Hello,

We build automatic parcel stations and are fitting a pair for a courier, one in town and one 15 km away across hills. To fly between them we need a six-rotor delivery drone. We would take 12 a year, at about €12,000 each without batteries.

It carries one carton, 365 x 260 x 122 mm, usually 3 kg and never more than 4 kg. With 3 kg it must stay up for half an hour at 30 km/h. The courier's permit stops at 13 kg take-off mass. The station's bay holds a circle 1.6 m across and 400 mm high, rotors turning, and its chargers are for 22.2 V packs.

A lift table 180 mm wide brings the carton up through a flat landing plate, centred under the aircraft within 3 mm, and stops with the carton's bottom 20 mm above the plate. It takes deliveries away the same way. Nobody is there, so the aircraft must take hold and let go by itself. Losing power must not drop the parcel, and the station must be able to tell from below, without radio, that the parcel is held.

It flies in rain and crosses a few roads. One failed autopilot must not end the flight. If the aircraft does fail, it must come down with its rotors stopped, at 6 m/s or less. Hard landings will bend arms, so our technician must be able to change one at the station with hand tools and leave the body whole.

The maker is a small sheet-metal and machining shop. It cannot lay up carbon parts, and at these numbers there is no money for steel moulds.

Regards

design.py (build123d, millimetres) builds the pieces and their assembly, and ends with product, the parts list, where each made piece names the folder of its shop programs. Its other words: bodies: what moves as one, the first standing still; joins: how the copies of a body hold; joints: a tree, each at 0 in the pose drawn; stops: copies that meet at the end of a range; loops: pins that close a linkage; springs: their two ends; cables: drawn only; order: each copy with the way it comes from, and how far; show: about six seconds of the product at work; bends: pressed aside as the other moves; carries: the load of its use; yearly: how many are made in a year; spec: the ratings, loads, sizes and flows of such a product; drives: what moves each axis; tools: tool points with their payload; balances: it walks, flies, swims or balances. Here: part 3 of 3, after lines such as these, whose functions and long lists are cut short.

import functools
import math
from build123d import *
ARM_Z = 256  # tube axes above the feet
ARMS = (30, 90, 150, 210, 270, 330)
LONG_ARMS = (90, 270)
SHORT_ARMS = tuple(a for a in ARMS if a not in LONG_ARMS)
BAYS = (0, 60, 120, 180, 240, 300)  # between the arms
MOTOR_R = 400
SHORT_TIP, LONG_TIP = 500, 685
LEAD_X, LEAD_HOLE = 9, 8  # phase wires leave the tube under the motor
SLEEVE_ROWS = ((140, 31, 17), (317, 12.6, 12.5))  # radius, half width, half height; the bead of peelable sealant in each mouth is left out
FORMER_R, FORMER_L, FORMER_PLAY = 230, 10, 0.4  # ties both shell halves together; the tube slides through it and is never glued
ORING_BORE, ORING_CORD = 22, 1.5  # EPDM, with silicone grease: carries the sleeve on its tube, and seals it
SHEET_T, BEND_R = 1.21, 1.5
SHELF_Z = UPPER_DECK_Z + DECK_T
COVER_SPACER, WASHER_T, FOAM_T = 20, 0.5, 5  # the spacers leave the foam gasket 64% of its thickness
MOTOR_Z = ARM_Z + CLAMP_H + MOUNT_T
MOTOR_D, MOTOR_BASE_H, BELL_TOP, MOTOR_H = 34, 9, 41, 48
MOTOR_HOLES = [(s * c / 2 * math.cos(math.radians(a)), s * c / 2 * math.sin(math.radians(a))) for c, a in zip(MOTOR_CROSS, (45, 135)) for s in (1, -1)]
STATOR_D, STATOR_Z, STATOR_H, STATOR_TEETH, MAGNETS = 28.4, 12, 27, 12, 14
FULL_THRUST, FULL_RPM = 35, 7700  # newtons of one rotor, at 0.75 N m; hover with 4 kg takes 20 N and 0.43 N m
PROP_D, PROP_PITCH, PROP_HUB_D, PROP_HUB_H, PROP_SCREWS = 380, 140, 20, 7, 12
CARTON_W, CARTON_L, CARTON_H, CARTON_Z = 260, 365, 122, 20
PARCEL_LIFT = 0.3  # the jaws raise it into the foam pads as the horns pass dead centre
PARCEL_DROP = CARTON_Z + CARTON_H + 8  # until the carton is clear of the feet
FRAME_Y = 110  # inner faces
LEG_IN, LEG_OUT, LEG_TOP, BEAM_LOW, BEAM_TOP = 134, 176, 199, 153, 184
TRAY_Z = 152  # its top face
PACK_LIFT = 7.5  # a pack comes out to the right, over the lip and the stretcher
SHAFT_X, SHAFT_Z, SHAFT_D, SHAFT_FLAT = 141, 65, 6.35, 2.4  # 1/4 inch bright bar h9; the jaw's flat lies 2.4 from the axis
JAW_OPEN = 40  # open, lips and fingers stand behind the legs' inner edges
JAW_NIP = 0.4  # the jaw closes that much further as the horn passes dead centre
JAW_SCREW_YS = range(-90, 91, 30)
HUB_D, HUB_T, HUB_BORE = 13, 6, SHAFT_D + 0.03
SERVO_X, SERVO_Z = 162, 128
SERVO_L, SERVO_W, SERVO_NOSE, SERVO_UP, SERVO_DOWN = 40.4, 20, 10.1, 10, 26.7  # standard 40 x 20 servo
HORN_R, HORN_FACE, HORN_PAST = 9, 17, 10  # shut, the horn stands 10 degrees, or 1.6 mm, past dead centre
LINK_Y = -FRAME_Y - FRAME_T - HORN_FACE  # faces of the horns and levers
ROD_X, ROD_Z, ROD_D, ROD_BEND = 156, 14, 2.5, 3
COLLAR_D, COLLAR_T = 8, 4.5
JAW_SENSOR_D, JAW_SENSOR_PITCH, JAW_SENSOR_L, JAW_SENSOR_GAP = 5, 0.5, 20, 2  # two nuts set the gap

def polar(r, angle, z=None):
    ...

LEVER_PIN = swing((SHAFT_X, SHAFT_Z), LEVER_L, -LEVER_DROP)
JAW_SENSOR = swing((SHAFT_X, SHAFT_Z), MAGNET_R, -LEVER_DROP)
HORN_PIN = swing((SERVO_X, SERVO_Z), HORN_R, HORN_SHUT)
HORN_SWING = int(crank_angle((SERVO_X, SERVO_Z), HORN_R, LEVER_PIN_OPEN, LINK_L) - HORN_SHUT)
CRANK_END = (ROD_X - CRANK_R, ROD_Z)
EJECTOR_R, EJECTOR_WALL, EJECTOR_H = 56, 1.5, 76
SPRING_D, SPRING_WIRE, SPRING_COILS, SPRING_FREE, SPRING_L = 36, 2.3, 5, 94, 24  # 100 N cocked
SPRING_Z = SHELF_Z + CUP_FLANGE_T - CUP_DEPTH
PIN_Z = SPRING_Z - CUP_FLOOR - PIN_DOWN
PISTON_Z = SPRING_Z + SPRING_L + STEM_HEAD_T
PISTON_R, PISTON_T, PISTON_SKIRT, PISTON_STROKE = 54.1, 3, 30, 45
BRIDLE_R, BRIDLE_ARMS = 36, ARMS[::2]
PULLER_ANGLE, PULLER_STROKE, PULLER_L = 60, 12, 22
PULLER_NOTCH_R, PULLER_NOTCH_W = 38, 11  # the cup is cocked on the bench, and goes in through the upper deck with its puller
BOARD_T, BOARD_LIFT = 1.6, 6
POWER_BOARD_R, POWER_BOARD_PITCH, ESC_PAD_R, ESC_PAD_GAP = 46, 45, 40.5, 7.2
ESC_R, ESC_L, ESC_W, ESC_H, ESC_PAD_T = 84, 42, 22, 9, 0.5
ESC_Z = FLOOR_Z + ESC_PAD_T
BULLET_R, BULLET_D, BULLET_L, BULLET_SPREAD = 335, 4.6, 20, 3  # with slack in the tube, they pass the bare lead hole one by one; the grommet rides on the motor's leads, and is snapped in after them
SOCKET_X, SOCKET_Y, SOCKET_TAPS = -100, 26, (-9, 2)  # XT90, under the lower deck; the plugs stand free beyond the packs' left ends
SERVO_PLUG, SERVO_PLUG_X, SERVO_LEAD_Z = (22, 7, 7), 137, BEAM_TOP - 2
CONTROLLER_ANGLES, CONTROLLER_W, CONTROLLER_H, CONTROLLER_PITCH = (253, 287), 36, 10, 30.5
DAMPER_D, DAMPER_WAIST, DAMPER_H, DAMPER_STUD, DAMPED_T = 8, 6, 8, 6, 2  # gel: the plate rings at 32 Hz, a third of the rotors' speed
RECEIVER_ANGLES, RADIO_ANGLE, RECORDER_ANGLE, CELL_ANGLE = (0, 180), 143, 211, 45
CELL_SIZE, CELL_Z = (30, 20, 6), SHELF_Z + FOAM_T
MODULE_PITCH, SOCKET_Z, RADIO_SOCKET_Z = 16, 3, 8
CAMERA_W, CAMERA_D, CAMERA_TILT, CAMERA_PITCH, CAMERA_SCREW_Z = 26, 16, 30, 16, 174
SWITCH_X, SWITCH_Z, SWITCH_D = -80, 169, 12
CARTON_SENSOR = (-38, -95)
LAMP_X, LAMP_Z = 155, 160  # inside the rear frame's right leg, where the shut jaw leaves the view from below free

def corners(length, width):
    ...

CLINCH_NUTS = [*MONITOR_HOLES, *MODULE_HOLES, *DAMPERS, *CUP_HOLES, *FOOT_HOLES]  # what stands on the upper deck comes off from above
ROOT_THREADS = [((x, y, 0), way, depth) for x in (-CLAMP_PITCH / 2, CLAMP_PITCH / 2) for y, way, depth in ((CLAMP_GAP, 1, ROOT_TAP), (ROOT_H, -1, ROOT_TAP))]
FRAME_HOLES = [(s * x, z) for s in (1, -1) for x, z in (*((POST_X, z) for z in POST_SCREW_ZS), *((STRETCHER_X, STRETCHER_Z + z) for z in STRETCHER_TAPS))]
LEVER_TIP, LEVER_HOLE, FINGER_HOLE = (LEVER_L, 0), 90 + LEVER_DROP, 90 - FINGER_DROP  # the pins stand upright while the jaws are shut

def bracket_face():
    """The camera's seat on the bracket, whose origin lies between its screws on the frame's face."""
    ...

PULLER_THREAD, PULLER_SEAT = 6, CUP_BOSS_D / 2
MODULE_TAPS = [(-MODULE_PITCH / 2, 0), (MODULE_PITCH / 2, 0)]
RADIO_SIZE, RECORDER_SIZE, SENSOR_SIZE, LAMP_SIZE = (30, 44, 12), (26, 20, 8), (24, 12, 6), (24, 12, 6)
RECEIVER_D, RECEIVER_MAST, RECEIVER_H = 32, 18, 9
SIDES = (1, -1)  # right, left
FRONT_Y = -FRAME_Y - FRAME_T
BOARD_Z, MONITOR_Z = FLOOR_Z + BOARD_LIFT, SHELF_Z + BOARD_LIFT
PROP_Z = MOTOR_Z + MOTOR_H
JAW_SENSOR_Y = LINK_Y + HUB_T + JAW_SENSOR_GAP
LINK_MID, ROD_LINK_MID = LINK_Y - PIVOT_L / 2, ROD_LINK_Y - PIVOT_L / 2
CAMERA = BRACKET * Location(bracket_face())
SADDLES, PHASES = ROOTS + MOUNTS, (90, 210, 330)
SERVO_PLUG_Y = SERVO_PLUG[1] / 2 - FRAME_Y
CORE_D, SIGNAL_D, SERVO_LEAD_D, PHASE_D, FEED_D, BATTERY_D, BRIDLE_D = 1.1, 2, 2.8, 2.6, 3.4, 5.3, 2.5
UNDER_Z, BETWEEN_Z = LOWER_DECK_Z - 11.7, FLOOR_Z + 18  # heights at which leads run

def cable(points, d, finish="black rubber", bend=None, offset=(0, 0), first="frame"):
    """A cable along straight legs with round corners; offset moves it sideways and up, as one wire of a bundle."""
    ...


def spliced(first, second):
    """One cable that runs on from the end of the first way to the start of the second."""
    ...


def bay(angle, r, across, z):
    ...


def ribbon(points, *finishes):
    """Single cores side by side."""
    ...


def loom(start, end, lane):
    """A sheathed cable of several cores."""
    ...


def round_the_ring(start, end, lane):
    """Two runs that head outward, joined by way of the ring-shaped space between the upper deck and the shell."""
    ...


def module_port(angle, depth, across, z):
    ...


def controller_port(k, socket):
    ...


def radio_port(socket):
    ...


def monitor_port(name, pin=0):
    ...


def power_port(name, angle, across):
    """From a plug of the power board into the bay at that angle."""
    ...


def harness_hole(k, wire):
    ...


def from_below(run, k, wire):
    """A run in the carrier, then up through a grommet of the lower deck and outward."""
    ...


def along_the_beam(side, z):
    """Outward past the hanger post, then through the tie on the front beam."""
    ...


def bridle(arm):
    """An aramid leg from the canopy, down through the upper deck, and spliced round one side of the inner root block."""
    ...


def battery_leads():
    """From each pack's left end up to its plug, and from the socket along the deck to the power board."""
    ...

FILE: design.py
def motor_leads(k):
    """Feed, pulses and phases of one speed controller; the phases part at their bullets in the tube."""
    a, arm, cables = BAYS[k], ARMS[k], []
    pad_z, esc_z, esc_end = BOARD_Z + BOARD_T + FEED_D / 2, ESC_Z + ESC_H / 2, ESC_R + ESC_L / 2
    for across, finish in ((ESC_PAD_GAP / 2, "red plastic"), (-ESC_PAD_GAP / 2, "black rubber")):
        way = [(ESC_PAD_R, pad_z), (POWER_BOARD_R + 3, pad_z), (ESC_R - ESC_L / 2 - 4, esc_z + 1), (ESC_R - ESC_L / 2, esc_z + 1)]
        cables.append(cable([bay(a, r, across, z) for r, z in way], FEED_D, finish))
    inner = [polar(esc_end, a, esc_z), polar(esc_end + 11, a, esc_z), polar(esc_end + 11, a, ARM_Z), polar(BRIDLE_R + 6, a, ARM_Z), polar(BRIDLE_R + 6, arm, ARM_Z), polar(BULLET_R - 25, arm, ARM_Z)]
    outer = [polar(MOTOR_R - LEAD_X - 12, arm, ARM_Z), polar(MOTOR_R - LEAD_X, arm, ARM_Z), polar(MOTOR_R - LEAD_X, arm, MOTOR_Z + STATOR_Z - 2)]
    for phase in PHASES:
        across, up = polar(BULLET_SPREAD, phase)
        into, out_of = (cable([bay(arm, r + u, across, ARM_Z + up) for u in (0, 2)], PHASE_D) for r in (BULLET_R - 2, BULLET_R + BULLET_L))
        cables += [spliced(cable(inner, PHASE_D, bend=10, offset=polar(-1.52, phase)), into), spliced(out_of, cable(outer, PHASE_D, bend=10, offset=polar(1.52, phase)))]
    return cables + [loom(monitor_port("motors", 1.25 * k - 3), [bay(a, esc_end, -7, esc_z), bay(a, esc_end + 8, -7, esc_z)], k)]

def wiring():
    cables = battery_leads() + [lead for k in range(6) for lead in motor_leads(k)]
    for k, (name, angle, across) in enumerate((("rail A", 120, -7), ("rail B", 300, 7))):
        receiver = RECEIVER_ANGLES[1 - k]
        cables += [
            loom([*power_port(name, angle, across), bay(angle, 115, across, BETWEEN_Z)], controller_port(k, "supply"), 6 + k),
            loom(controller_port(k, "monitor"), monitor_port("controller " + "AB"[k]), 8 + k),
            loom([bay(receiver, 92, 8, SHELF_Z + RECEIVER_MAST), bay(receiver, 92, 8, SHELF_Z + 9), bay(receiver, 110, 8, SHELF_Z + 9)], controller_port(k, "receiver"), 10 + k),
            loom(radio_port(3 - k), controller_port(k, "radio"), 12 + k),
        ]
    for k, (s, hand, angle) in enumerate(((-1, "left", 240), (1, "right", 300))):
        hole, lead_y, lower = harness_hole(1 + k, 0), FRONT_Y + SERVO_DOWN - 4, SERVO_LEAD_Z - 4
        inner, outer = ((s * (SERVO_PLUG_X + e * SERVO_PLUG[0] / 2), SERVO_PLUG_Y, SERVO_LEAD_Z) for e in (-1, 1))
        cables.append(cable([*power_port(f"{hand} servo", angle, -7), (*hole, BETWEEN_Z), (*hole, SERVO_LEAD_Z), *along_the_beam(s, SERVO_LEAD_Z), (inner[0] - 4 * s, *inner[1:]), inner], SERVO_LEAD_D, bend=3 * SERVO_LEAD_D))
        cables.append(cable([outer, (s * SERVO_X, *outer[1:]), (s * SERVO_X, lead_y, SERVO_LEAD_Z), (s * SERVO_X, lead_y, SERVO_Z + SERVO_NOSE)], SERVO_LEAD_D, bend=3 * SERVO_LEAD_D))
        x, z, y = s * JAW_SENSOR[0], JAW_SENSOR[1], lead_y + 7
        way = [(x, JAW_SENSOR_Y + JAW_SENSOR_L, z), (x, y, z), (x, y, lower), *along_the_beam(s, lower)[::-1]]
        cables.append(loom(from_below(way, 1 + k, 1), monitor_port(f"{hand} jaw"), 14 + k))
    sensor_x, sensor_y, sensor_z = CARTON_SENSOR[0] - SENSOR_SIZE[0] / 2, CARTON_SENSOR[1], TRAY_Z - SHEET_T - SENSOR_SIZE[2] / 2
    camera = [tuple((CAMERA * Pos(CAMERA_W / 2 + x, 0, CAMERA_D / 2)).position) for x in (-2, 10)]
    switch_y = -FRONT_Y - 20
    pin_way = [polar(r, PULLER_ANGLE, z) for r, z in ((PULLER_SEAT + PULLER_L, PIN_Z), (PULLER_NOTCH_R - 1, PIN_Z), (PULLER_NOTCH_R - 1, SHELF_Z + 2), (EJECTOR_R + 10, SHELF_Z + 2))]
    pin_plug = monitor_port("pin")[:2]
    return cables + [
        loom(from_below([(sensor_x, sensor_y, sensor_z), (sensor_x - 20, sensor_y, sensor_z), (sensor_x - 20, sensor_y, BEAM_TOP + 6)], 1, 2), monitor_port("carton"), 16),
        loom(from_below([*camera, (*camera[1][:2], UNDER_Z)], 0, 0), radio_port(1), 17),
        loom(from_below([(SWITCH_X, switch_y, SWITCH_Z), (SWITCH_X, switch_y - 9, SWITCH_Z), (SWITCH_X, switch_y - 9, UNDER_Z - 6)], 0, 1), monitor_port("switch"), 18),
        loom(from_below([(LAMP_X, FRAME_Y - LAMP_SIZE[2] / 2, z) for z in (LAMP_Z + LAMP_SIZE[0] / 2, UNDER_Z - 9)], 0, 2), monitor_port("lamp"), 26),
        loom(module_port(RECORDER_ANGLE, RECORDER_SIZE[0], 0, SHELF_Z + SOCKET_Z), monitor_port("recorder"), 19),
        *(cable(round_the_ring(module_port(CELL_ANGLE, CELL_SIZE[0] + 4, 3 * pin, CELL_Z + CELL_SIZE[2] / 2), monitor_port("cell", -pin / 2), lane), CORE_D, finish, 3.5 * SIGNAL_D)
          for pin, lane, finish in ((2, 20, "red plastic"), (0, 25, "white plastic"), (-2, 23, "black rubber"))),
        loom([*power_port("servo signals", 240, 7), bay(240, 115, 7, BETWEEN_Z)], monitor_port("servos"), 21),
        loom(radio_port(0), monitor_port("radio"), 22),
        loom(controller_port(0, "partner"), controller_port(1, "partner"), 24),
        *ribbon([*pin_way, (*pin_way[-1][:2], pin_plug[1][2]), *pin_plug[::-1]], "red plastic", "black rubber"),
        *(bridle(a) for a in BRIDLE_ARMS),
    ]


# ================================================================ The product


def named(name, *numbers):
    return [f"{name}-{n}" for group in numbers for n in (group if isinstance(group, range) else [group])]


def upto(last, first=1):
    return range(first, last + 1)


def made(name, material, finish, **more):
    return {name: {"folder": name.lower().replace(" ", "_").replace("-", "_"), "material": material, "finish": finish, **more}}


def bought(name, what, material, finish, grams, **more):
    return {name: {"bought": what, "material": material, "finish": finish, "grams": grams, **more}}


def standard(size, *names, finish="stainless steel"):
    return {name: {"bought": size, "finish": finish} for name in names}


def thread(start, end, d=3, pitch=0.5, male=False):
    return {"male": male, "d": d, "pitch": pitch, "from": list(start), "to": list(end)}


def taps(points, low, high):
    return [thread((x, y, low), (x, y, high)) for x, y in points]


def put(what, way=(0, 0, 1), travel=40, **more):
    return {"put": what, "from": list(way), "travel": travel, **more}


UP, DOWN, FRONT, REAR = (0, 0, 1), (0, 0, -1), (0, -1, 0), (0, 1, 0)
RED, CARBON, BLACK = "#d2301e paint", "#26282c plastic", "black anodised"
MOTOR = "brushless outrunner motor 2827, 420 KV, 22.2 V, 750 W, shaft 4"
SERVO = "hobby servo standard 60 g, digital, 6 to 8.4 V, 180 deg, 2 N m, 2.5 A at stall, splash-proof, with position output (3.3 V full scale) and aluminium horn"
PULLER_UNIT = "pyrotechnic pin-pulling actuator, gas cylinder with a 3 mm pin, 12 mm stroke, 200 N, 1 A"
CARTON = "parcel carton 365 x 260 x 122"
TUBES = [f"Long tube-{LONG_ARMS.index(a) + 1}" if a in LONG_ARMS else f"Short tube-{SHORT_ARMS.index(a) + 1}" for a in ARMS]
PROPELLERS = [f"Propeller {'CCW' if k % 2 else 'CW'}-{k // 2 + 1}" for k in range(6)]
HANDS = (("right", 1, 1), ("left", -1, 2))  # name, side, number of its copies
HUBS = (("Finger-1", 1), ("Finger-2", 1), ("Finger-3", 2), ("Finger-4", 2), ("Lever-1", 1), ("Lever-2", 2), ("Lever-3", 2))  # each with its shaft
SHUT_AND_OPEN = [{"right servo": turn, "left servo": turn} for turn in (0, HORN_SWING)]


def spin(turns):
    return {f"rotor {k}": 360 * turns for k in upto(6)}


def jaw_screws(n):
    return named("Jaw screw", upto(n * len(JAW_SCREW_YS), (n - 1) * len(JAW_SCREW_YS) + 1))


def pieces():
    entries = [
        made("Lower deck", "aluminium 7075-T6", BLACK),
        made("Upper deck", "aluminium 6061-T6", BLACK),
        made("Shell half", "ABS", RED),
        made("Top cover", "ABS", RED),
        made("Sleeve former", "PETG", "dark grey plastic"),
        made("Seam strip", "PETG", "dark grey plastic"),
        made("Cover gasket", "foam", "black foam"),
        made("Lid seal", "foam", "black foam"),
        made("Root block", "aluminium 6061-T6", BLACK, threads=[thread(at, (at[0], at[1] + way * depth, 0)) for at, way, depth in ROOT_THREADS]),
        made("Clamp half", "aluminium 7075-T6", BLACK),
        made("Short tube", "aluminium 7075-T6", BLACK),
        made("Long tube", "aluminium 7075-T6", BLACK),
        made("Tube plug", "ABS", CARBON),
        made("Tube bung", "foam", "black foam"),
        made("Motor plate", "aluminium 6061-T6", BLACK),
        made("Hanger post", "aluminium 6061-T6", BLACK),
        made("Stretcher", "aluminium 6061-T6", BLACK),
        made("Battery tray", "aluminium 6061-T6", BLACK),
        made("Parcel pad", "foam", "black foam"),
        made("Front frame", "phenolic laminate", "#59626e paint"),
        made("Rear frame", "phenolic laminate", "#2b2e36 paint"),
        made("Jaw shaft", "aluminium 7075-T6", BLACK),
        made("Jaw", "aluminium 5052-H32", BLACK),
        made("Finger", "aluminium 6061-T6", BLACK),
        made("Lever", "aluminium 6061-T6", "aluminium", threads=taps([LEVER_TIP], -HUB_T / 2, HUB_T / 2)),
        made("Servo link", "aluminium 6061-T6", "aluminium"),
        made("Rod link", "aluminium 6061-T6", "aluminium"),
        made("Pivot bush", "brass C360", "brass"),
        made("Stop post", "aluminium 6061-T6", BLACK),
        made("Tell-tale rod", "stainless steel 304", "stainless steel"),
        made("Ejector tube", "PETG", "dark grey plastic"),
        made("Spring cup", "aluminium 6061-T6", "aluminium"),
        made("Ejector spring", "spring steel", "zinc steel"),
        made("Piston", "PETG", "dark grey plastic"),
        made("Piston stem", "aluminium 7075-T6", "aluminium"),
        made("Parachute lid", "PETG", "#d2301e plastic"),
        made("Power board", "FR4", "green"),
        made("Monitor board", "FR4", "green"),
        made("Cell pad", "foam", "black foam"),
        made("Damped plate", "phenolic laminate", CARBON),
        made("Camera bracket", "aluminium 5052-H32", BLACK),
        bought("Motor base", MOTOR, "aluminium 7075", BLACK, 14, threads=taps(MOTOR_HOLES, 0, 4.5)),
        bought("Motor stator", MOTOR, "copper on silicon steel", "copper", 77),
        bought("Motor bearing", MOTOR, "bearing steel", "steel", 1),
        bought("Motor bell", MOTOR, "aluminium and steel", "#23242e paint", 50, threads=taps([(s * PROP_SCREWS / 2, 0) for s in SIDES], MOTOR_H, MOTOR_H - 6)),
        bought("Propeller CW", "carbon propeller 15 x 5.5, clockwise", "carbon fibre", "#3a4250 plastic", 21),
        bought("Propeller CCW", "carbon propeller 15 x 5.5, anticlockwise", "carbon fibre", "#3a4250 plastic", 21),
        bought("Servo case", SERVO, "pa6, glass-filled", "black plastic", 58),
        bought("Servo horn", SERVO, "aluminium", "aluminium", 4, threads=taps([(HORN_R, 0)], HORN_FACE, HORN_FACE - 4.5)),
        bought("Shaft bush", "flanged plain bush, 1/4 inch bore, 5/16 outside, 1/4 long, plastic", "filled pa6 with solid lubricant", "dark grey plastic", 0.2),
        bought("Rod collar", "shaft collar 2.5 x 8 x 4.5, M3", "aluminium", "aluminium", 0.5, threads=[thread((0, COLLAR_D / 2, 0), (0, ROD_D / 2, 0))]),
        bought("Jaw sensor", "Hall sensor M5 x 0.5, 5 V, NPN open-collector output", "stainless steel", "black plastic", 3, threads=[thread((0, 0, 0), (0, 0, -JAW_SENSOR_L), JAW_SENSOR_D, JAW_SENSOR_PITCH, True)]),
        bought("Carton", CARTON, "card", "#b39a7c paint", 170, prop=True),
        bought("Carton end", CARTON, "card", "#e9e9ee paint", 30, prop=True),
        bought("Canopy pack", "annular parachute canopy 2.1 m, measured sink rate 6 m/s or less at 12.4 kg, with pilot chute, packed in its bag", "fabric", "orange fabric", 220),
        bought("Pin puller body", PULLER_UNIT, "stainless steel", "stainless steel", 6, threads=[thread((0, 0, 0), (0, 0, -4.5), PULLER_THREAD, 1, True)]),
        bought("Pin puller pin", PULLER_UNIT, "stainless steel", "stainless steel", 0.6),
        bought("Speed controller", "brushless speed controller 6S 40 A, opto, brakes when its pulses stop", "aluminium and FR4", "blue anodised", 17),
        bought("Thermal pad", "thermal gap pad 40 x 22 x 0.5, self-adhesive, 3 W/mK", "silicone", "grey rubber", 1),
        bought("Phase bullet", "bullet connector pair 3.5 mm, sleeved, 45 A", "brass", "black plastic", 1.2),
        bought("Servo plug", "in-line connector pair, 4-pole, keyed and latching, sealed, 3 A", "pa66", "black plastic", 1.5),
        bought("Hub pin", "spring pin ISO 8752 2.5 x 12", "stainless spring steel", "stainless steel", 0.3),
        *(bought(name, "cable tie 3.6 x 140, nylon, 180 N", "pa66", "black plastic", 0.4, flexible=True) for name in ("Controller tie", "Cell tie", "Lead tie")),
        bought("Deck grommet", "rubber grommet for a 10 mm hole, 10 x 7, 1.5 mm panel", "rubber", "black rubber", 0.5, flexible=True),
        bought("Battery grommet", "rubber grommet for a 40 mm hole, 40 x 34, 1.5 mm panel", "rubber", "black rubber", 4),
        bought("Tube grommet", "rubber sleeve grommet for an 8 mm hole, thin wall", "rubber", "black rubber", 0.2),
        bought("Cover spacer", "aluminium round spacer M3 x 20, threaded, outside 6", "aluminium", "aluminium", 1.2, threads=taps([(0, 0)], 0, COVER_SPACER)),
        bought("Board spacer", "round spacer M3 x 6, bore 3.2, outside 6, nylon", "pa66", "white plastic", 0.14),
        bought("Damper", "silicone gel buffer mount 8 x 8 M3, 0.5 N/mm, stud 6 mm and tapped hole", "silicone", "blue rubber", 1.3,
               threads=[thread((0, 0, 0), (0, 0, -DAMPER_STUD), male=True), *taps([(0, 0)], DAMPER_H, DAMPER_H - 3.6)]),
        bought("Flight controller", "flight controller with gyroscopes, barometer and compass, 5 V 1.5 W", "PC", "dark grey plastic", 16, threads=taps(corners(CONTROLLER_PITCH, CONTROLLER_PITCH), 0, 4.5)),
        bought("Satellite receiver", "satellite receiver with patch aerial on a mast, 5 V 0.3 W", "PC", "black plastic", 12),
        bought("Radio", "telemetry and video radio 868 MHz, 5 V 4 W", "aluminium", "aluminium", 28),
        bought("Flight recorder", "flight data recorder, 5 V 0.3 W", "PC", "orange plastic", 6),
        bought("Camera", "video camera 26 x 26, 5 V 1 W", "PC", "black plastic", 15, threads=taps(MODULE_TAPS, 0, 4.5)),
        bought("Carton sensor", "optical proximity sensor, 5 V, NPN open-collector output", "PC", "black plastic", 2, threads=taps(MODULE_TAPS, 0, 4.5)),
        bought("Lock lamp", "LED signal lamp 24 x 12 x 6, green, 5 V 0.3 W, sealed, with lead", "PC", "white plastic", 3, threads=taps(MODULE_TAPS, 0, 4.5)),
        bought("Monitor cell", "lithium polymer pouch cell 602030, 3.7 V, 300 mAh, 20C, with protection and thermistor", "lithium cell", "aluminium", 6),
        bought("Arming switch", "latching push switch 12 mm, two changeover contacts, sealed, 2 A, with plug-on socket", "aluminium", "red plastic", 5, threads=[thread((0, 0, 0), (0, 0, -10), SWITCH_D, 0.75, True)]),
        bought("Switch nut", "panel nut M12 x 0.75", "brass", "nickel", 1.2, threads=[thread((0, 0, 0), (0, 0, 2.5), SWITCH_D, 0.75)]),
        bought("Battery", "semi-solid lithium battery pack 6S 22.2 V 20 Ah, with 90 A fuse, protection and thermistor", "lithium cells", "#30343c plastic", 1875),
        bought("Battery strap", "hook-and-loop strap 20 x 500", "fabric", "black fabric", 6, flexible=True),
        bought("Battery socket", "XT90 socket on a foot, 90 A", "pa6", "yellow plastic", 8, threads=taps([(x, 0) for x in SOCKET_TAPS], 0, 4.5)),
        bought("Battery plug", "XT90-S anti-spark plug, 90 A", "pa6", "yellow plastic", 8),
        standard("ISO2338 2x6", "Saddle pin"),
        standard("ISO2338 3x6", "Tube pin"),
        bought("Sleeve O-ring", f"ORING {ORING_BORE}x{ORING_CORD}", "rubber EPDM", "black rubber", 0.15),
        standard("CLINCH M3", "Clinch nut", finish="zinc steel"),
        standard("NYLON M3", "Cover washer", finish="white plastic"),  # seals the screw's hole
        standard("MAGNET 4x6", "Lever magnet", finish="nickel"),
        # Every screw that doesn't end in a lock nut gets medium thread locker; those of the cover, which it would craze, have a nylon patch
        standard("ISO7380 M2.5x6", "Jaw screw"),
        standard("ISO7380 M3x5", "Damper screw", "Camera screw", "Sensor screw", "Socket screw"),
        standard("ISO7380 M3x6", "Motor screw", "Pivot screw", "Controller screw", "Module screw", "Spacer screw", "Block screw", "Cup screw"),
        standard("ISO7380 M3x8", "Cover screw", "Tray screw", "Ejector screw"),
        standard("ISO7380 M3x10", "Lamp screw"),
        standard("ISO7380 M3x12", "Propeller screw", "Frame screw", "Stop screw", "Monitor screw", "Bracket screw"),
        standard("ISO7380 M3x14", "Servo screw", "Board screw"),
        standard("ISO4762 M3x8", "Hanger screw"),
        standard("ISO4762 M3x10", "Stem screw"),
        standard("ISO4762 M3x20", "Root clamp screw"),
        standard("ISO4762 M3x35", "Motor clamp screw"),
        standard("ISO4026 M3x3", "Collar screw"),
        standard("ISO4035 M5x0.5", "Sensor nut"),
        standard("ISO10511 M3", "Motor clamp nut", "Servo nut", "Board nut", "Bracket nut"),
    ]
    return {name: entry for group in entries for name, entry in group.items()}


def bodies():
    moving = {f"rotor {k}": [f"Motor bell-{k}", PROPELLERS[k - 1], *named("Propeller screw", 2 * k - 1, 2 * k)] for k in upto(6)}
    for hand, _, n in HANDS:
        moving[f"{hand} horn"] = [f"Servo horn-{n}", f"Pivot bush-{n}", f"Pivot screw-{n}"]
        moving[f"{hand} link"] = [f"Servo link-{n}"]
        moving[f"{hand} jaw"] = [f"Jaw-{n}", f"Jaw shaft-{n}", *jaw_screws(n), *named("Finger", 2 * n - 1, 2 * n), f"Lever-{n}", f"Lever magnet-{n}",
                                 *named("Hub pin", 2 * n - 1, 2 * n, 4 + n), f"Pivot bush-{n + 2}", f"Pivot screw-{n + 2}"]
    moving["left jaw"] += ["Lever-3", "Hub pin-7", "Pivot bush-5", "Pivot screw-5"]
    return {"frame": ["Lower deck-1"], **moving, "rod link": ["Rod link-1"], "rod": ["Tell-tale rod-1", *named("Rod collar", 1, 2), *named("Collar screw", 1, 2)],
            "parcel": ["Carton-1", *named("Carton end", 1, 2)], "pin": ["Pin puller pin-1"], "piston": ["Piston-1", "Piston stem-1", "Stem screw-1", "Canopy pack-1", "Parachute lid-1"]}


def joins():
    pairs = [["Shell half-1", "Lower deck-1", "glue"], ["Shell half-1", "Shell half-2", "glue"], ["Lid seal-1", "Top cover-1", "glue"],
             ["Cell pad-1", "Upper deck-1", "glue"], ["Cell tie-1", "Monitor cell-1", "tie"], ["Cell tie-1", "Upper deck-1", "tie"],
             ["Canopy pack-1", "Piston-1", "rests"], ["Parachute lid-1", "Canopy pack-1", "rests"]]  # both are kept there by the seal's grip on the lid
    for k, tube in enumerate(TUBES, 1):
        pairs += [[f"Tube plug-{k}", tube, "glue"], [f"Tube bung-{k}", tube, "press"], [f"Tube grommet-{k}", tube, "snap"]]
        pairs += [[piece, half, "glue"] for piece in (f"Sleeve former-{k}", f"Seam strip-{k}") for half in named("Shell half", 1, 2)]
        pairs += [[f"Thermal pad-{k}", "Lower deck-1", "glue"], [f"Controller tie-{k}", f"Speed controller-{k}", "tie"], [f"Controller tie-{k}", "Lower deck-1", "tie"]]
        pairs += [[f"Cover gasket-{k}", "Shell half-2", "glue"]]
    pairs += [[f"Saddle pin-{k}", f"Clamp half-{k}", "press"] for k in upto(len(SADDLES))]
    pairs += [[f"Hub pin-{k}", piece, "press"] for k, (hub, shaft) in enumerate(HUBS, 1) for piece in (hub, f"Jaw shaft-{shaft}")]
    pairs += [[f"Parcel pad-{k}", "Battery tray-1", "glue"] for k in (1, 2)]
    pairs += [[f"Tube pin-{k}", f"Root block-{2 * k - 1}", "press"] for k in upto(6)]
    pairs += [[grommet, "Lower deck-1", "snap"] for grommet in (*named("Deck grommet", upto(3)), "Battery grommet-1")]
    pairs += [[grommet, "Upper deck-1", "snap"] for grommet in named("Deck grommet", upto(6, 4))]
    pairs += [[nut, "Upper deck-1", "press"] for nut in named("Clinch nut", upto(len(CLINCH_NUTS)))]
    pairs += [[f"Shaft bush-{k}", "Front frame-1" if k < 3 else "Rear frame-1", "press"] for k in upto(4)]
    for k in (1, 2):
        pairs += [[f"Servo plug-{k}", "Front frame-1", "glue"], [f"Lever magnet-{k}", f"Lever-{k}", "glue"], [f"Lead tie-{k}", "Front frame-1", "tie"]]
        pairs += [[f"Battery plug-{k}", f"Battery socket-{k}", "press"]]  # plugged in by hand and held by its sprung contacts
        pairs += [[f"Battery strap-{k}", other, "tie"] for other in named("Battery", 1, 2)]
    return pairs


def hinge(name, on, moves, side, point, y, **more):
    """Along y, and positive as the jaw of that side opens."""
    return {"name": name, "type": "hinge", "on": on, "moves": moves, "at": [side * point[0], y, point[1]], "axis": [0, -side, 0], **more}


def joints():
    found = [{"name": f"rotor {k}", "type": "hinge", "on": "frame", "moves": f"rotor {k}", "at": polar(MOTOR_R, a, PROP_Z), "axis": DOWN if k % 2 else UP} for k, a in enumerate(ARMS, 1)]
    for hand, side, _ in HANDS:
        found += [hinge(f"{hand} servo", "frame", f"{hand} horn", side, (SERVO_X, SERVO_Z), LINK_Y, range=[0, HORN_SWING]),
                  hinge(f"{hand} link", f"{hand} horn", f"{hand} link", side, HORN_PIN, LINK_MID),
                  hinge(f"{hand} jaw", "frame", f"{hand} jaw", side, (SHAFT_X, SHAFT_Z), 0, range=[-JAW_NIP, JAW_OPEN])]
    return found + [
        hinge("rod link", "left jaw", "rod link", -1, LEVER_PIN, ROD_LINK_MID),
        hinge("rod", "frame", "rod", -1, (ROD_X, ROD_Z), 0),
        {"name": "parcel", "type": "slide", "on": "frame", "moves": "parcel", "at": [0, 0, CARTON_Z], "axis": DOWN, "range": [-PARCEL_LIFT, PARCEL_DROP], "after": SHUT_AND_OPEN[1], "loose": True},
        {"name": "release pin", "type": "slide", "on": "frame", "moves": "pin", "at": polar(PULLER_SEAT, PULLER_ANGLE, PIN_Z), "axis": polar(1, PULLER_ANGLE, 0), "range": [0, PULLER_STROKE]},
        # Only the piston stops at the end of this range: canopy and lid fly on
        {"name": "parachute", "type": "slide", "on": "frame", "moves": "piston", "at": [0, 0, PISTON_Z], "axis": UP, "range": [0, PISTON_STROKE], "after": {"release pin": PULLER_STROKE},
         "holds_by": ["Pin puller pin-1", "Piston stem-1"]},
    ]


def pinned_saddles(first, last):
    """Upper clamp halves, each with its pin pressed in, are set on their holes in the tubes."""
    return [step for k in upto(last, first) for step in ({"group": f"saddle {k}", "steps": [put([f"Clamp half-{k}"]), put([f"Saddle pin-{k}"], UP, 10)]}, put([f"@saddle {k}"]))]


def order():
    """The arms slide into the finished shell. The bay between the decks stays open until the motors and the carrier are wired; the live ejector goes in last."""
    steps = [
        put(["Lower deck-1"]), put([*named("Deck grommet", upto(3)), "Battery grommet-1"]), put(named("Root block", upto(12))), put(named("Block screw", upto(24)), DOWN), put(named("Tube pin", upto(6))),
        put(named("Hanger post", upto(4)), DOWN), put(named("Hanger screw", upto(4))), put(named("Battery socket", 1, 2), DOWN), put(named("Socket screw", upto(4))),
        put(named("Board spacer", upto(4))), put(["Power board-1"]), put(named("Board screw", upto(4))), put(named("Board nut", upto(4)), DOWN),
        put(named("Thermal pad", upto(6))), put(named("Speed controller", upto(6))), {"put": named("Controller tie", upto(6)), "in_place": "tied"},
        put(["Shell half-1"], DOWN, 130), put(named("Seam strip", upto(6))),
    ]
    for k, a in enumerate(ARMS, 1):  # waxed lengths of tube, laid in the root blocks, keep the formers in line until the glue has set
        steps += [{"group": f"former {k}", "steps": [put([f"Sleeve former-{k}"]), put([f"Sleeve O-ring-{k}"], polar(1, a, 0), FORMER_L)]}, put([f"@former {k}"])]
    steps += [put(["Shell half-2"], UP, 60), put(named("Cover gasket", upto(6)))]
    for k, (a, tube) in enumerate(zip(ARMS, TUBES), 1):
        outward = polar(1, a, 0)
        steps += [{"group": f"arm {k}", "steps": [put([tube]), put(named("Phase bullet", upto(3 * k, 3 * k - 2)), outward, LONG_TIP - BULLET_R), put([f"Tube plug-{k}"], outward, 20)]},
                  put([f"@arm {k}"], outward, SLEEVE_ROWS[-1][0]), put([f"Tube bung-{k}"], polar(-1, a, 0), 20)]
    steps += pinned_saddles(1, len(SADDLES))
    for k in upto(6):
        steps += [{"group": f"motor {k}", "steps": [put([f"Motor base-{k}", f"Motor stator-{k}", *named("Motor bearing", 2 * k - 1, 2 * k), f"Motor bell-{k}"]),
                                                    put([f"Motor plate-{k}"], DOWN), put(named("Motor screw", upto(4 * k, 4 * k - 3)), DOWN)]},
                  put([f"Tube grommet-{k}"]), put([f"@motor {k}"])]
    return steps + [
        put(named("Motor clamp screw", upto(24))), put(named("Clamp half", upto(36, 25)), DOWN), put(named("Motor clamp nut", upto(24)), DOWN),
        {"group": "tray", "steps": [put(["Battery tray-1"]), put(["Carton sensor-1", *named("Parcel pad", 1, 2)], DOWN), put(named("Sensor screw", 1, 2))]},
        put(["@tray"], DOWN), put(named("Tray screw", upto(4)), DOWN),
        {"group": "front frame", "steps": [put(["Front frame-1"]), put([*named("Shaft bush", 1, 2), *named("Servo plug", 1, 2)], REAR), put(named("Stop post", 1, 2), FRONT), put(named("Stop screw", 1, 2), REAR),
                                           *(put([f"Servo case-{k}", f"Servo horn-{k}"], FRONT) for k in (1, 2)), put(named("Servo screw", upto(8)), FRONT),
                                           put(named("Servo nut", upto(8)), REAR), put(named("Jaw sensor", 1, 2), FRONT), put(named("Sensor nut", 1, 2), FRONT), put(named("Sensor nut", 3, 4), REAR)]},
        put(["@front frame"], FRONT, 60), put(named("Stretcher", 1, 2), REAR), put(named("Frame screw", upto(len(FRAME_HOLES))), FRONT), {"put": named("Lead tie", 1, 2), "in_place": "tied"},
        {"group": "camera", "steps": [put(["Camera bracket-1"]), put(["Camera-1"], bracket_face().z_dir), put(named("Camera screw", 1, 2), -bracket_face().z_dir)]},
        {"group": "rear frame", "steps": [put(["Rear frame-1"]), put(named("Shaft bush", 3, 4), FRONT), put(["Arming switch-1"], REAR), put(["Switch nut-1"], FRONT),
                                          put(["Lock lamp-1"], FRONT), put(named("Lamp screw", 1, 2), REAR),
                                          put(["@camera"], REAR), put(named("Bracket screw", 1, 2), REAR), put(named("Bracket nut", 1, 2), FRONT)]},
        put(["@rear frame"], REAR, 60), put(named("Frame screw", upto(2 * len(FRAME_HOLES), len(FRAME_HOLES) + 1)), REAR),
        put(named("Jaw shaft", 1, 2), FRONT, 320),
        *(step for _, side, n in HANDS for step in (put([f"Jaw-{n}"], (-side, 0, 0), 30), put(jaw_screws(n), (-side, 0, 0)))),
        *(step for n in (1, 2) for step in ({"group": f"lever {n}", "steps": [put([f"Lever-{n}"]), put([f"Lever magnet-{n}"], FRONT)]}, put([f"@lever {n}"], FRONT, 75))),
        put(named("Hub pin", 5, 6), DOWN, 15),
        put(named("Servo link", 1, 2), FRONT), put(named("Pivot bush", upto(4)), FRONT), put(named("Pivot screw", upto(4)), FRONT), put(["Lever-3"], FRONT), put(["Hub pin-7"], DOWN, 15),
        {"group": "rod", "steps": [put(["Tell-tale rod-1"]), put(["Rod collar-1"], REAR, 250), put(["Collar screw-1"])]},
        put(["@rod"], FRONT, 250), put(["Rod collar-2"], REAR), put(["Collar screw-2"], UP, 10),
        put(["Rod link-1"], FRONT), put(["Pivot bush-5"], FRONT), put(["Pivot screw-5"], FRONT),
        {"group": "upper deck", "steps": [
            put(["Upper deck-1"]), put(named("Clinch nut", upto(len(CLINCH_NUTS))), DOWN), put(named("Deck grommet", upto(6, 4))),
            put(named("Cover spacer", upto(6))), put(named("Spacer screw", upto(6)), DOWN), put(["Cell pad-1"]), put(["Monitor cell-1"]), {"put": ["Cell tie-1"], "in_place": "tied"}]},
        put(["@upper deck"], UP, 70), put(named("Root clamp screw", upto(24))),
        put([*named("Satellite receiver", 1, 2), "Radio-1", "Flight recorder-1", *named("Damper", upto(4))], UP, 70), put(named("Module screw", upto(8))),
        put(named("Board spacer", upto(8, 5))), put(["Monitor board-1"], UP, 70), put(named("Monitor screw", upto(4))),
        {"group": "controllers", "steps": [put(["Damped plate-1"]), put(named("Flight controller", 1, 2)), put(named("Controller screw", upto(8)), DOWN)]},
        put(["@controllers"], UP, 70), put(named("Damper screw", upto(4))),
        {"group": "ejector", "steps": [put(["Spring cup-1"]), put(["Ejector spring-1"]), put(["Piston stem-1"], UP, 60), put(["Pin puller body-1", "Pin puller pin-1"], polar(1, PULLER_ANGLE, 0), 25)]},
        put(["@ejector"], UP, 70), put(named("Cup screw", upto(3))), put(["Piston-1"], UP, 60), put(["Stem screw-1"]),
        put(["Ejector tube-1"], UP, 80), put(named("Ejector screw", upto(3)), UP, 20), put(["Canopy pack-1"], UP, 80), put(["Parachute lid-1"]),
        {"group": "cover", "steps": [put(["Top cover-1"]), put(["Lid seal-1"], DOWN, 60)]}, put(["@cover"], UP, 60), put(named("Cover washer", upto(6))), put(named("Cover screw", upto(6))),
        {"put": named("Battery", 1, 2), "path": [[0, 0, PACK_LIFT], [330, 0, 0]]}, {"put": named("Battery strap", 1, 2), "in_place": "tied"}, put(named("Battery plug", 1, 2), (-1, 0, 0), 60),
        put(PROPELLERS), put(named("Propeller screw", upto(12))),
        put(named("Finger", 2, 4), REAR), put(named("Hub pin", 2, 4), DOWN, 15),
        put(["Carton-1", *named("Carton end", 1, 2)], FRONT, 380),  # in use the terminal lifts it in from below, through the open jaws
        put(named("Finger", 1, 3), FRONT), put(named("Hub pin", 1, 3), DOWN, 15),
    ]


product = {
    "name": "Six-rotor parcel drone",
    "yearly": 12,
    "balances": True,
    "pieces": pieces(),
    "bodies": bodies(),
    "joins": joins(),
    "joints": joints(),
    "loops": [*({"between": [f"{hand} link", f"{hand} jaw"], "at": [side * LEVER_PIN[0], LINK_MID, LEVER_PIN[1]], "axis": [0, 1, 0]} for hand, side, _ in HANDS),
              {"between": ["rod link", "rod"], "at": [-CRANK_END[0], ROD_LINK_MID, CRANK_END[1]], "axis": [0, 1, 0]}],
    "stops": [*({"joint": f"{hand} servo", "at": 0, "between": [f"Servo link-{n}", f"Stop post-{n}"]} for hand, _, n in HANDS),
              {"joint": "parachute", "at": PISTON_STROKE, "between": ["Piston-1", "Ejector tube-1"]}],
    "bends": [["Lid seal-1", "Parachute lid-1"], *([pad, "Carton-1"] for pad in named("Parcel pad", 1, 2))],
    "springs": [{"copy": "Ejector spring-1", "from": ["frame", [0, 0, SPRING_Z]], "to": ["piston", [0, 0, SPRING_Z + SPRING_L]]}],
    "drives": [*({"joint": f"rotor {k}", "by": [f"Motor base-{k}", f"Motor bell-{k}"], "rated": 0.45, "peak": 0.75, "speed": FULL_RPM * 6} for k in upto(6)),
               *({"joint": f"{hand} servo", "by": [f"Servo case-{n}", f"Servo horn-{n}"], "rated": 0.67, "peak": 2, "speed": 375} for hand, _, n in HANDS),
               {"joint": "release pin", "by": ["Pin puller body-1", "Pin puller pin-1"], "rated": 200, "peak": 200, "speed": 1000}],
    "tools": [{"on": "Carton-1", "at": [0, 0, CARTON_Z + CARTON_H / 2], "payload_kg": 4}],
    "carries": [{"on": ["Jaw-1", "Jaw-2"], "newtons": 40}],
    # Rails
    #   22.2 V: two 6S 20 Ah packs in parallel, XT90 and 10 AWG to the power board; with 4 kg, 86 A in hover, 77 A at cruise, 200 A for seconds
    #   5 V A and 5 V B: 3 A each, from the power board, one for each flight controller and what hangs on it
    #   6.8 V left and right: 3 A each, from the power board, one for each servo (2.5 A at stall)
    #   monitor board: fed through diodes by 5 V A, 5 V B and its own 3.7 V cell, any one of which flies it and fires the pin (1.4 to 1.9 A); it charges the cell
    # Loads
    #   motors 1 to 6: a 40 A speed controller each (14 AWG in, three 16 AWG phases with bullets in the tube, 33 A peak); no brakes or encoders
    #   speed controllers: pulses from flight controller A or B, chosen or cut off by the monitor board
    #   servos: pulses from A or B through a selector of their own, which is never cut; each returns its horn's angle, by way of its plug and the power board
    #   arming switch: to the monitor board; at SAFE no pulse reaches a speed controller and the pin puller is dead, while the jaws still work
    #   pin puller: transistors on the monitor board, fired on a fall, a flip, or the radio's own stop line
    #   jaw sensors and carton sensor: to the monitor board, which reports them, both horns and its cell to both flight controllers and the recorder
    #   those three sensors only pull their lines down, against the processor's own pull-ups to 3.3 V
    #   lock lamp: from the monitor board, lit only while those three sensors and both horns report a carton locked in
    #   receivers and radio: to the flight controllers, which are also linked to each other; camera: to the radio
    # The cables, about 0.3 kg, are drawn without their mass and their small plugs
    "cables": wiring(),
    "order": order(),
    "show": [{"move": {**spin(3), "parcel": -PARCEL_LIFT}, "seconds": 1.5, "steady": True}, {"move": {**spin(6), **SHUT_AND_OPEN[1]}, "seconds": 1.5, "steady": True},
             {"move": {**spin(9), "parcel": PARCEL_DROP}, "seconds": 1.5, "steady": True}, {"move": {**spin(12), **SHUT_AND_OPEN[0]}, "seconds": 1.5, "steady": True}],
    "spec": {"grams": 3700 + 3750 + 230,
             "size": [None, 2 * LONG_TIP, None], "volts": 22.2, "watts": 1500, "run_hours": 0.5,  # at cruise with the route's 3 kg
             "loads": [{"on": f"Motor base-{k}", "newtons": FULL_THRUST, "way": UP} for k in upto(6)]},
}
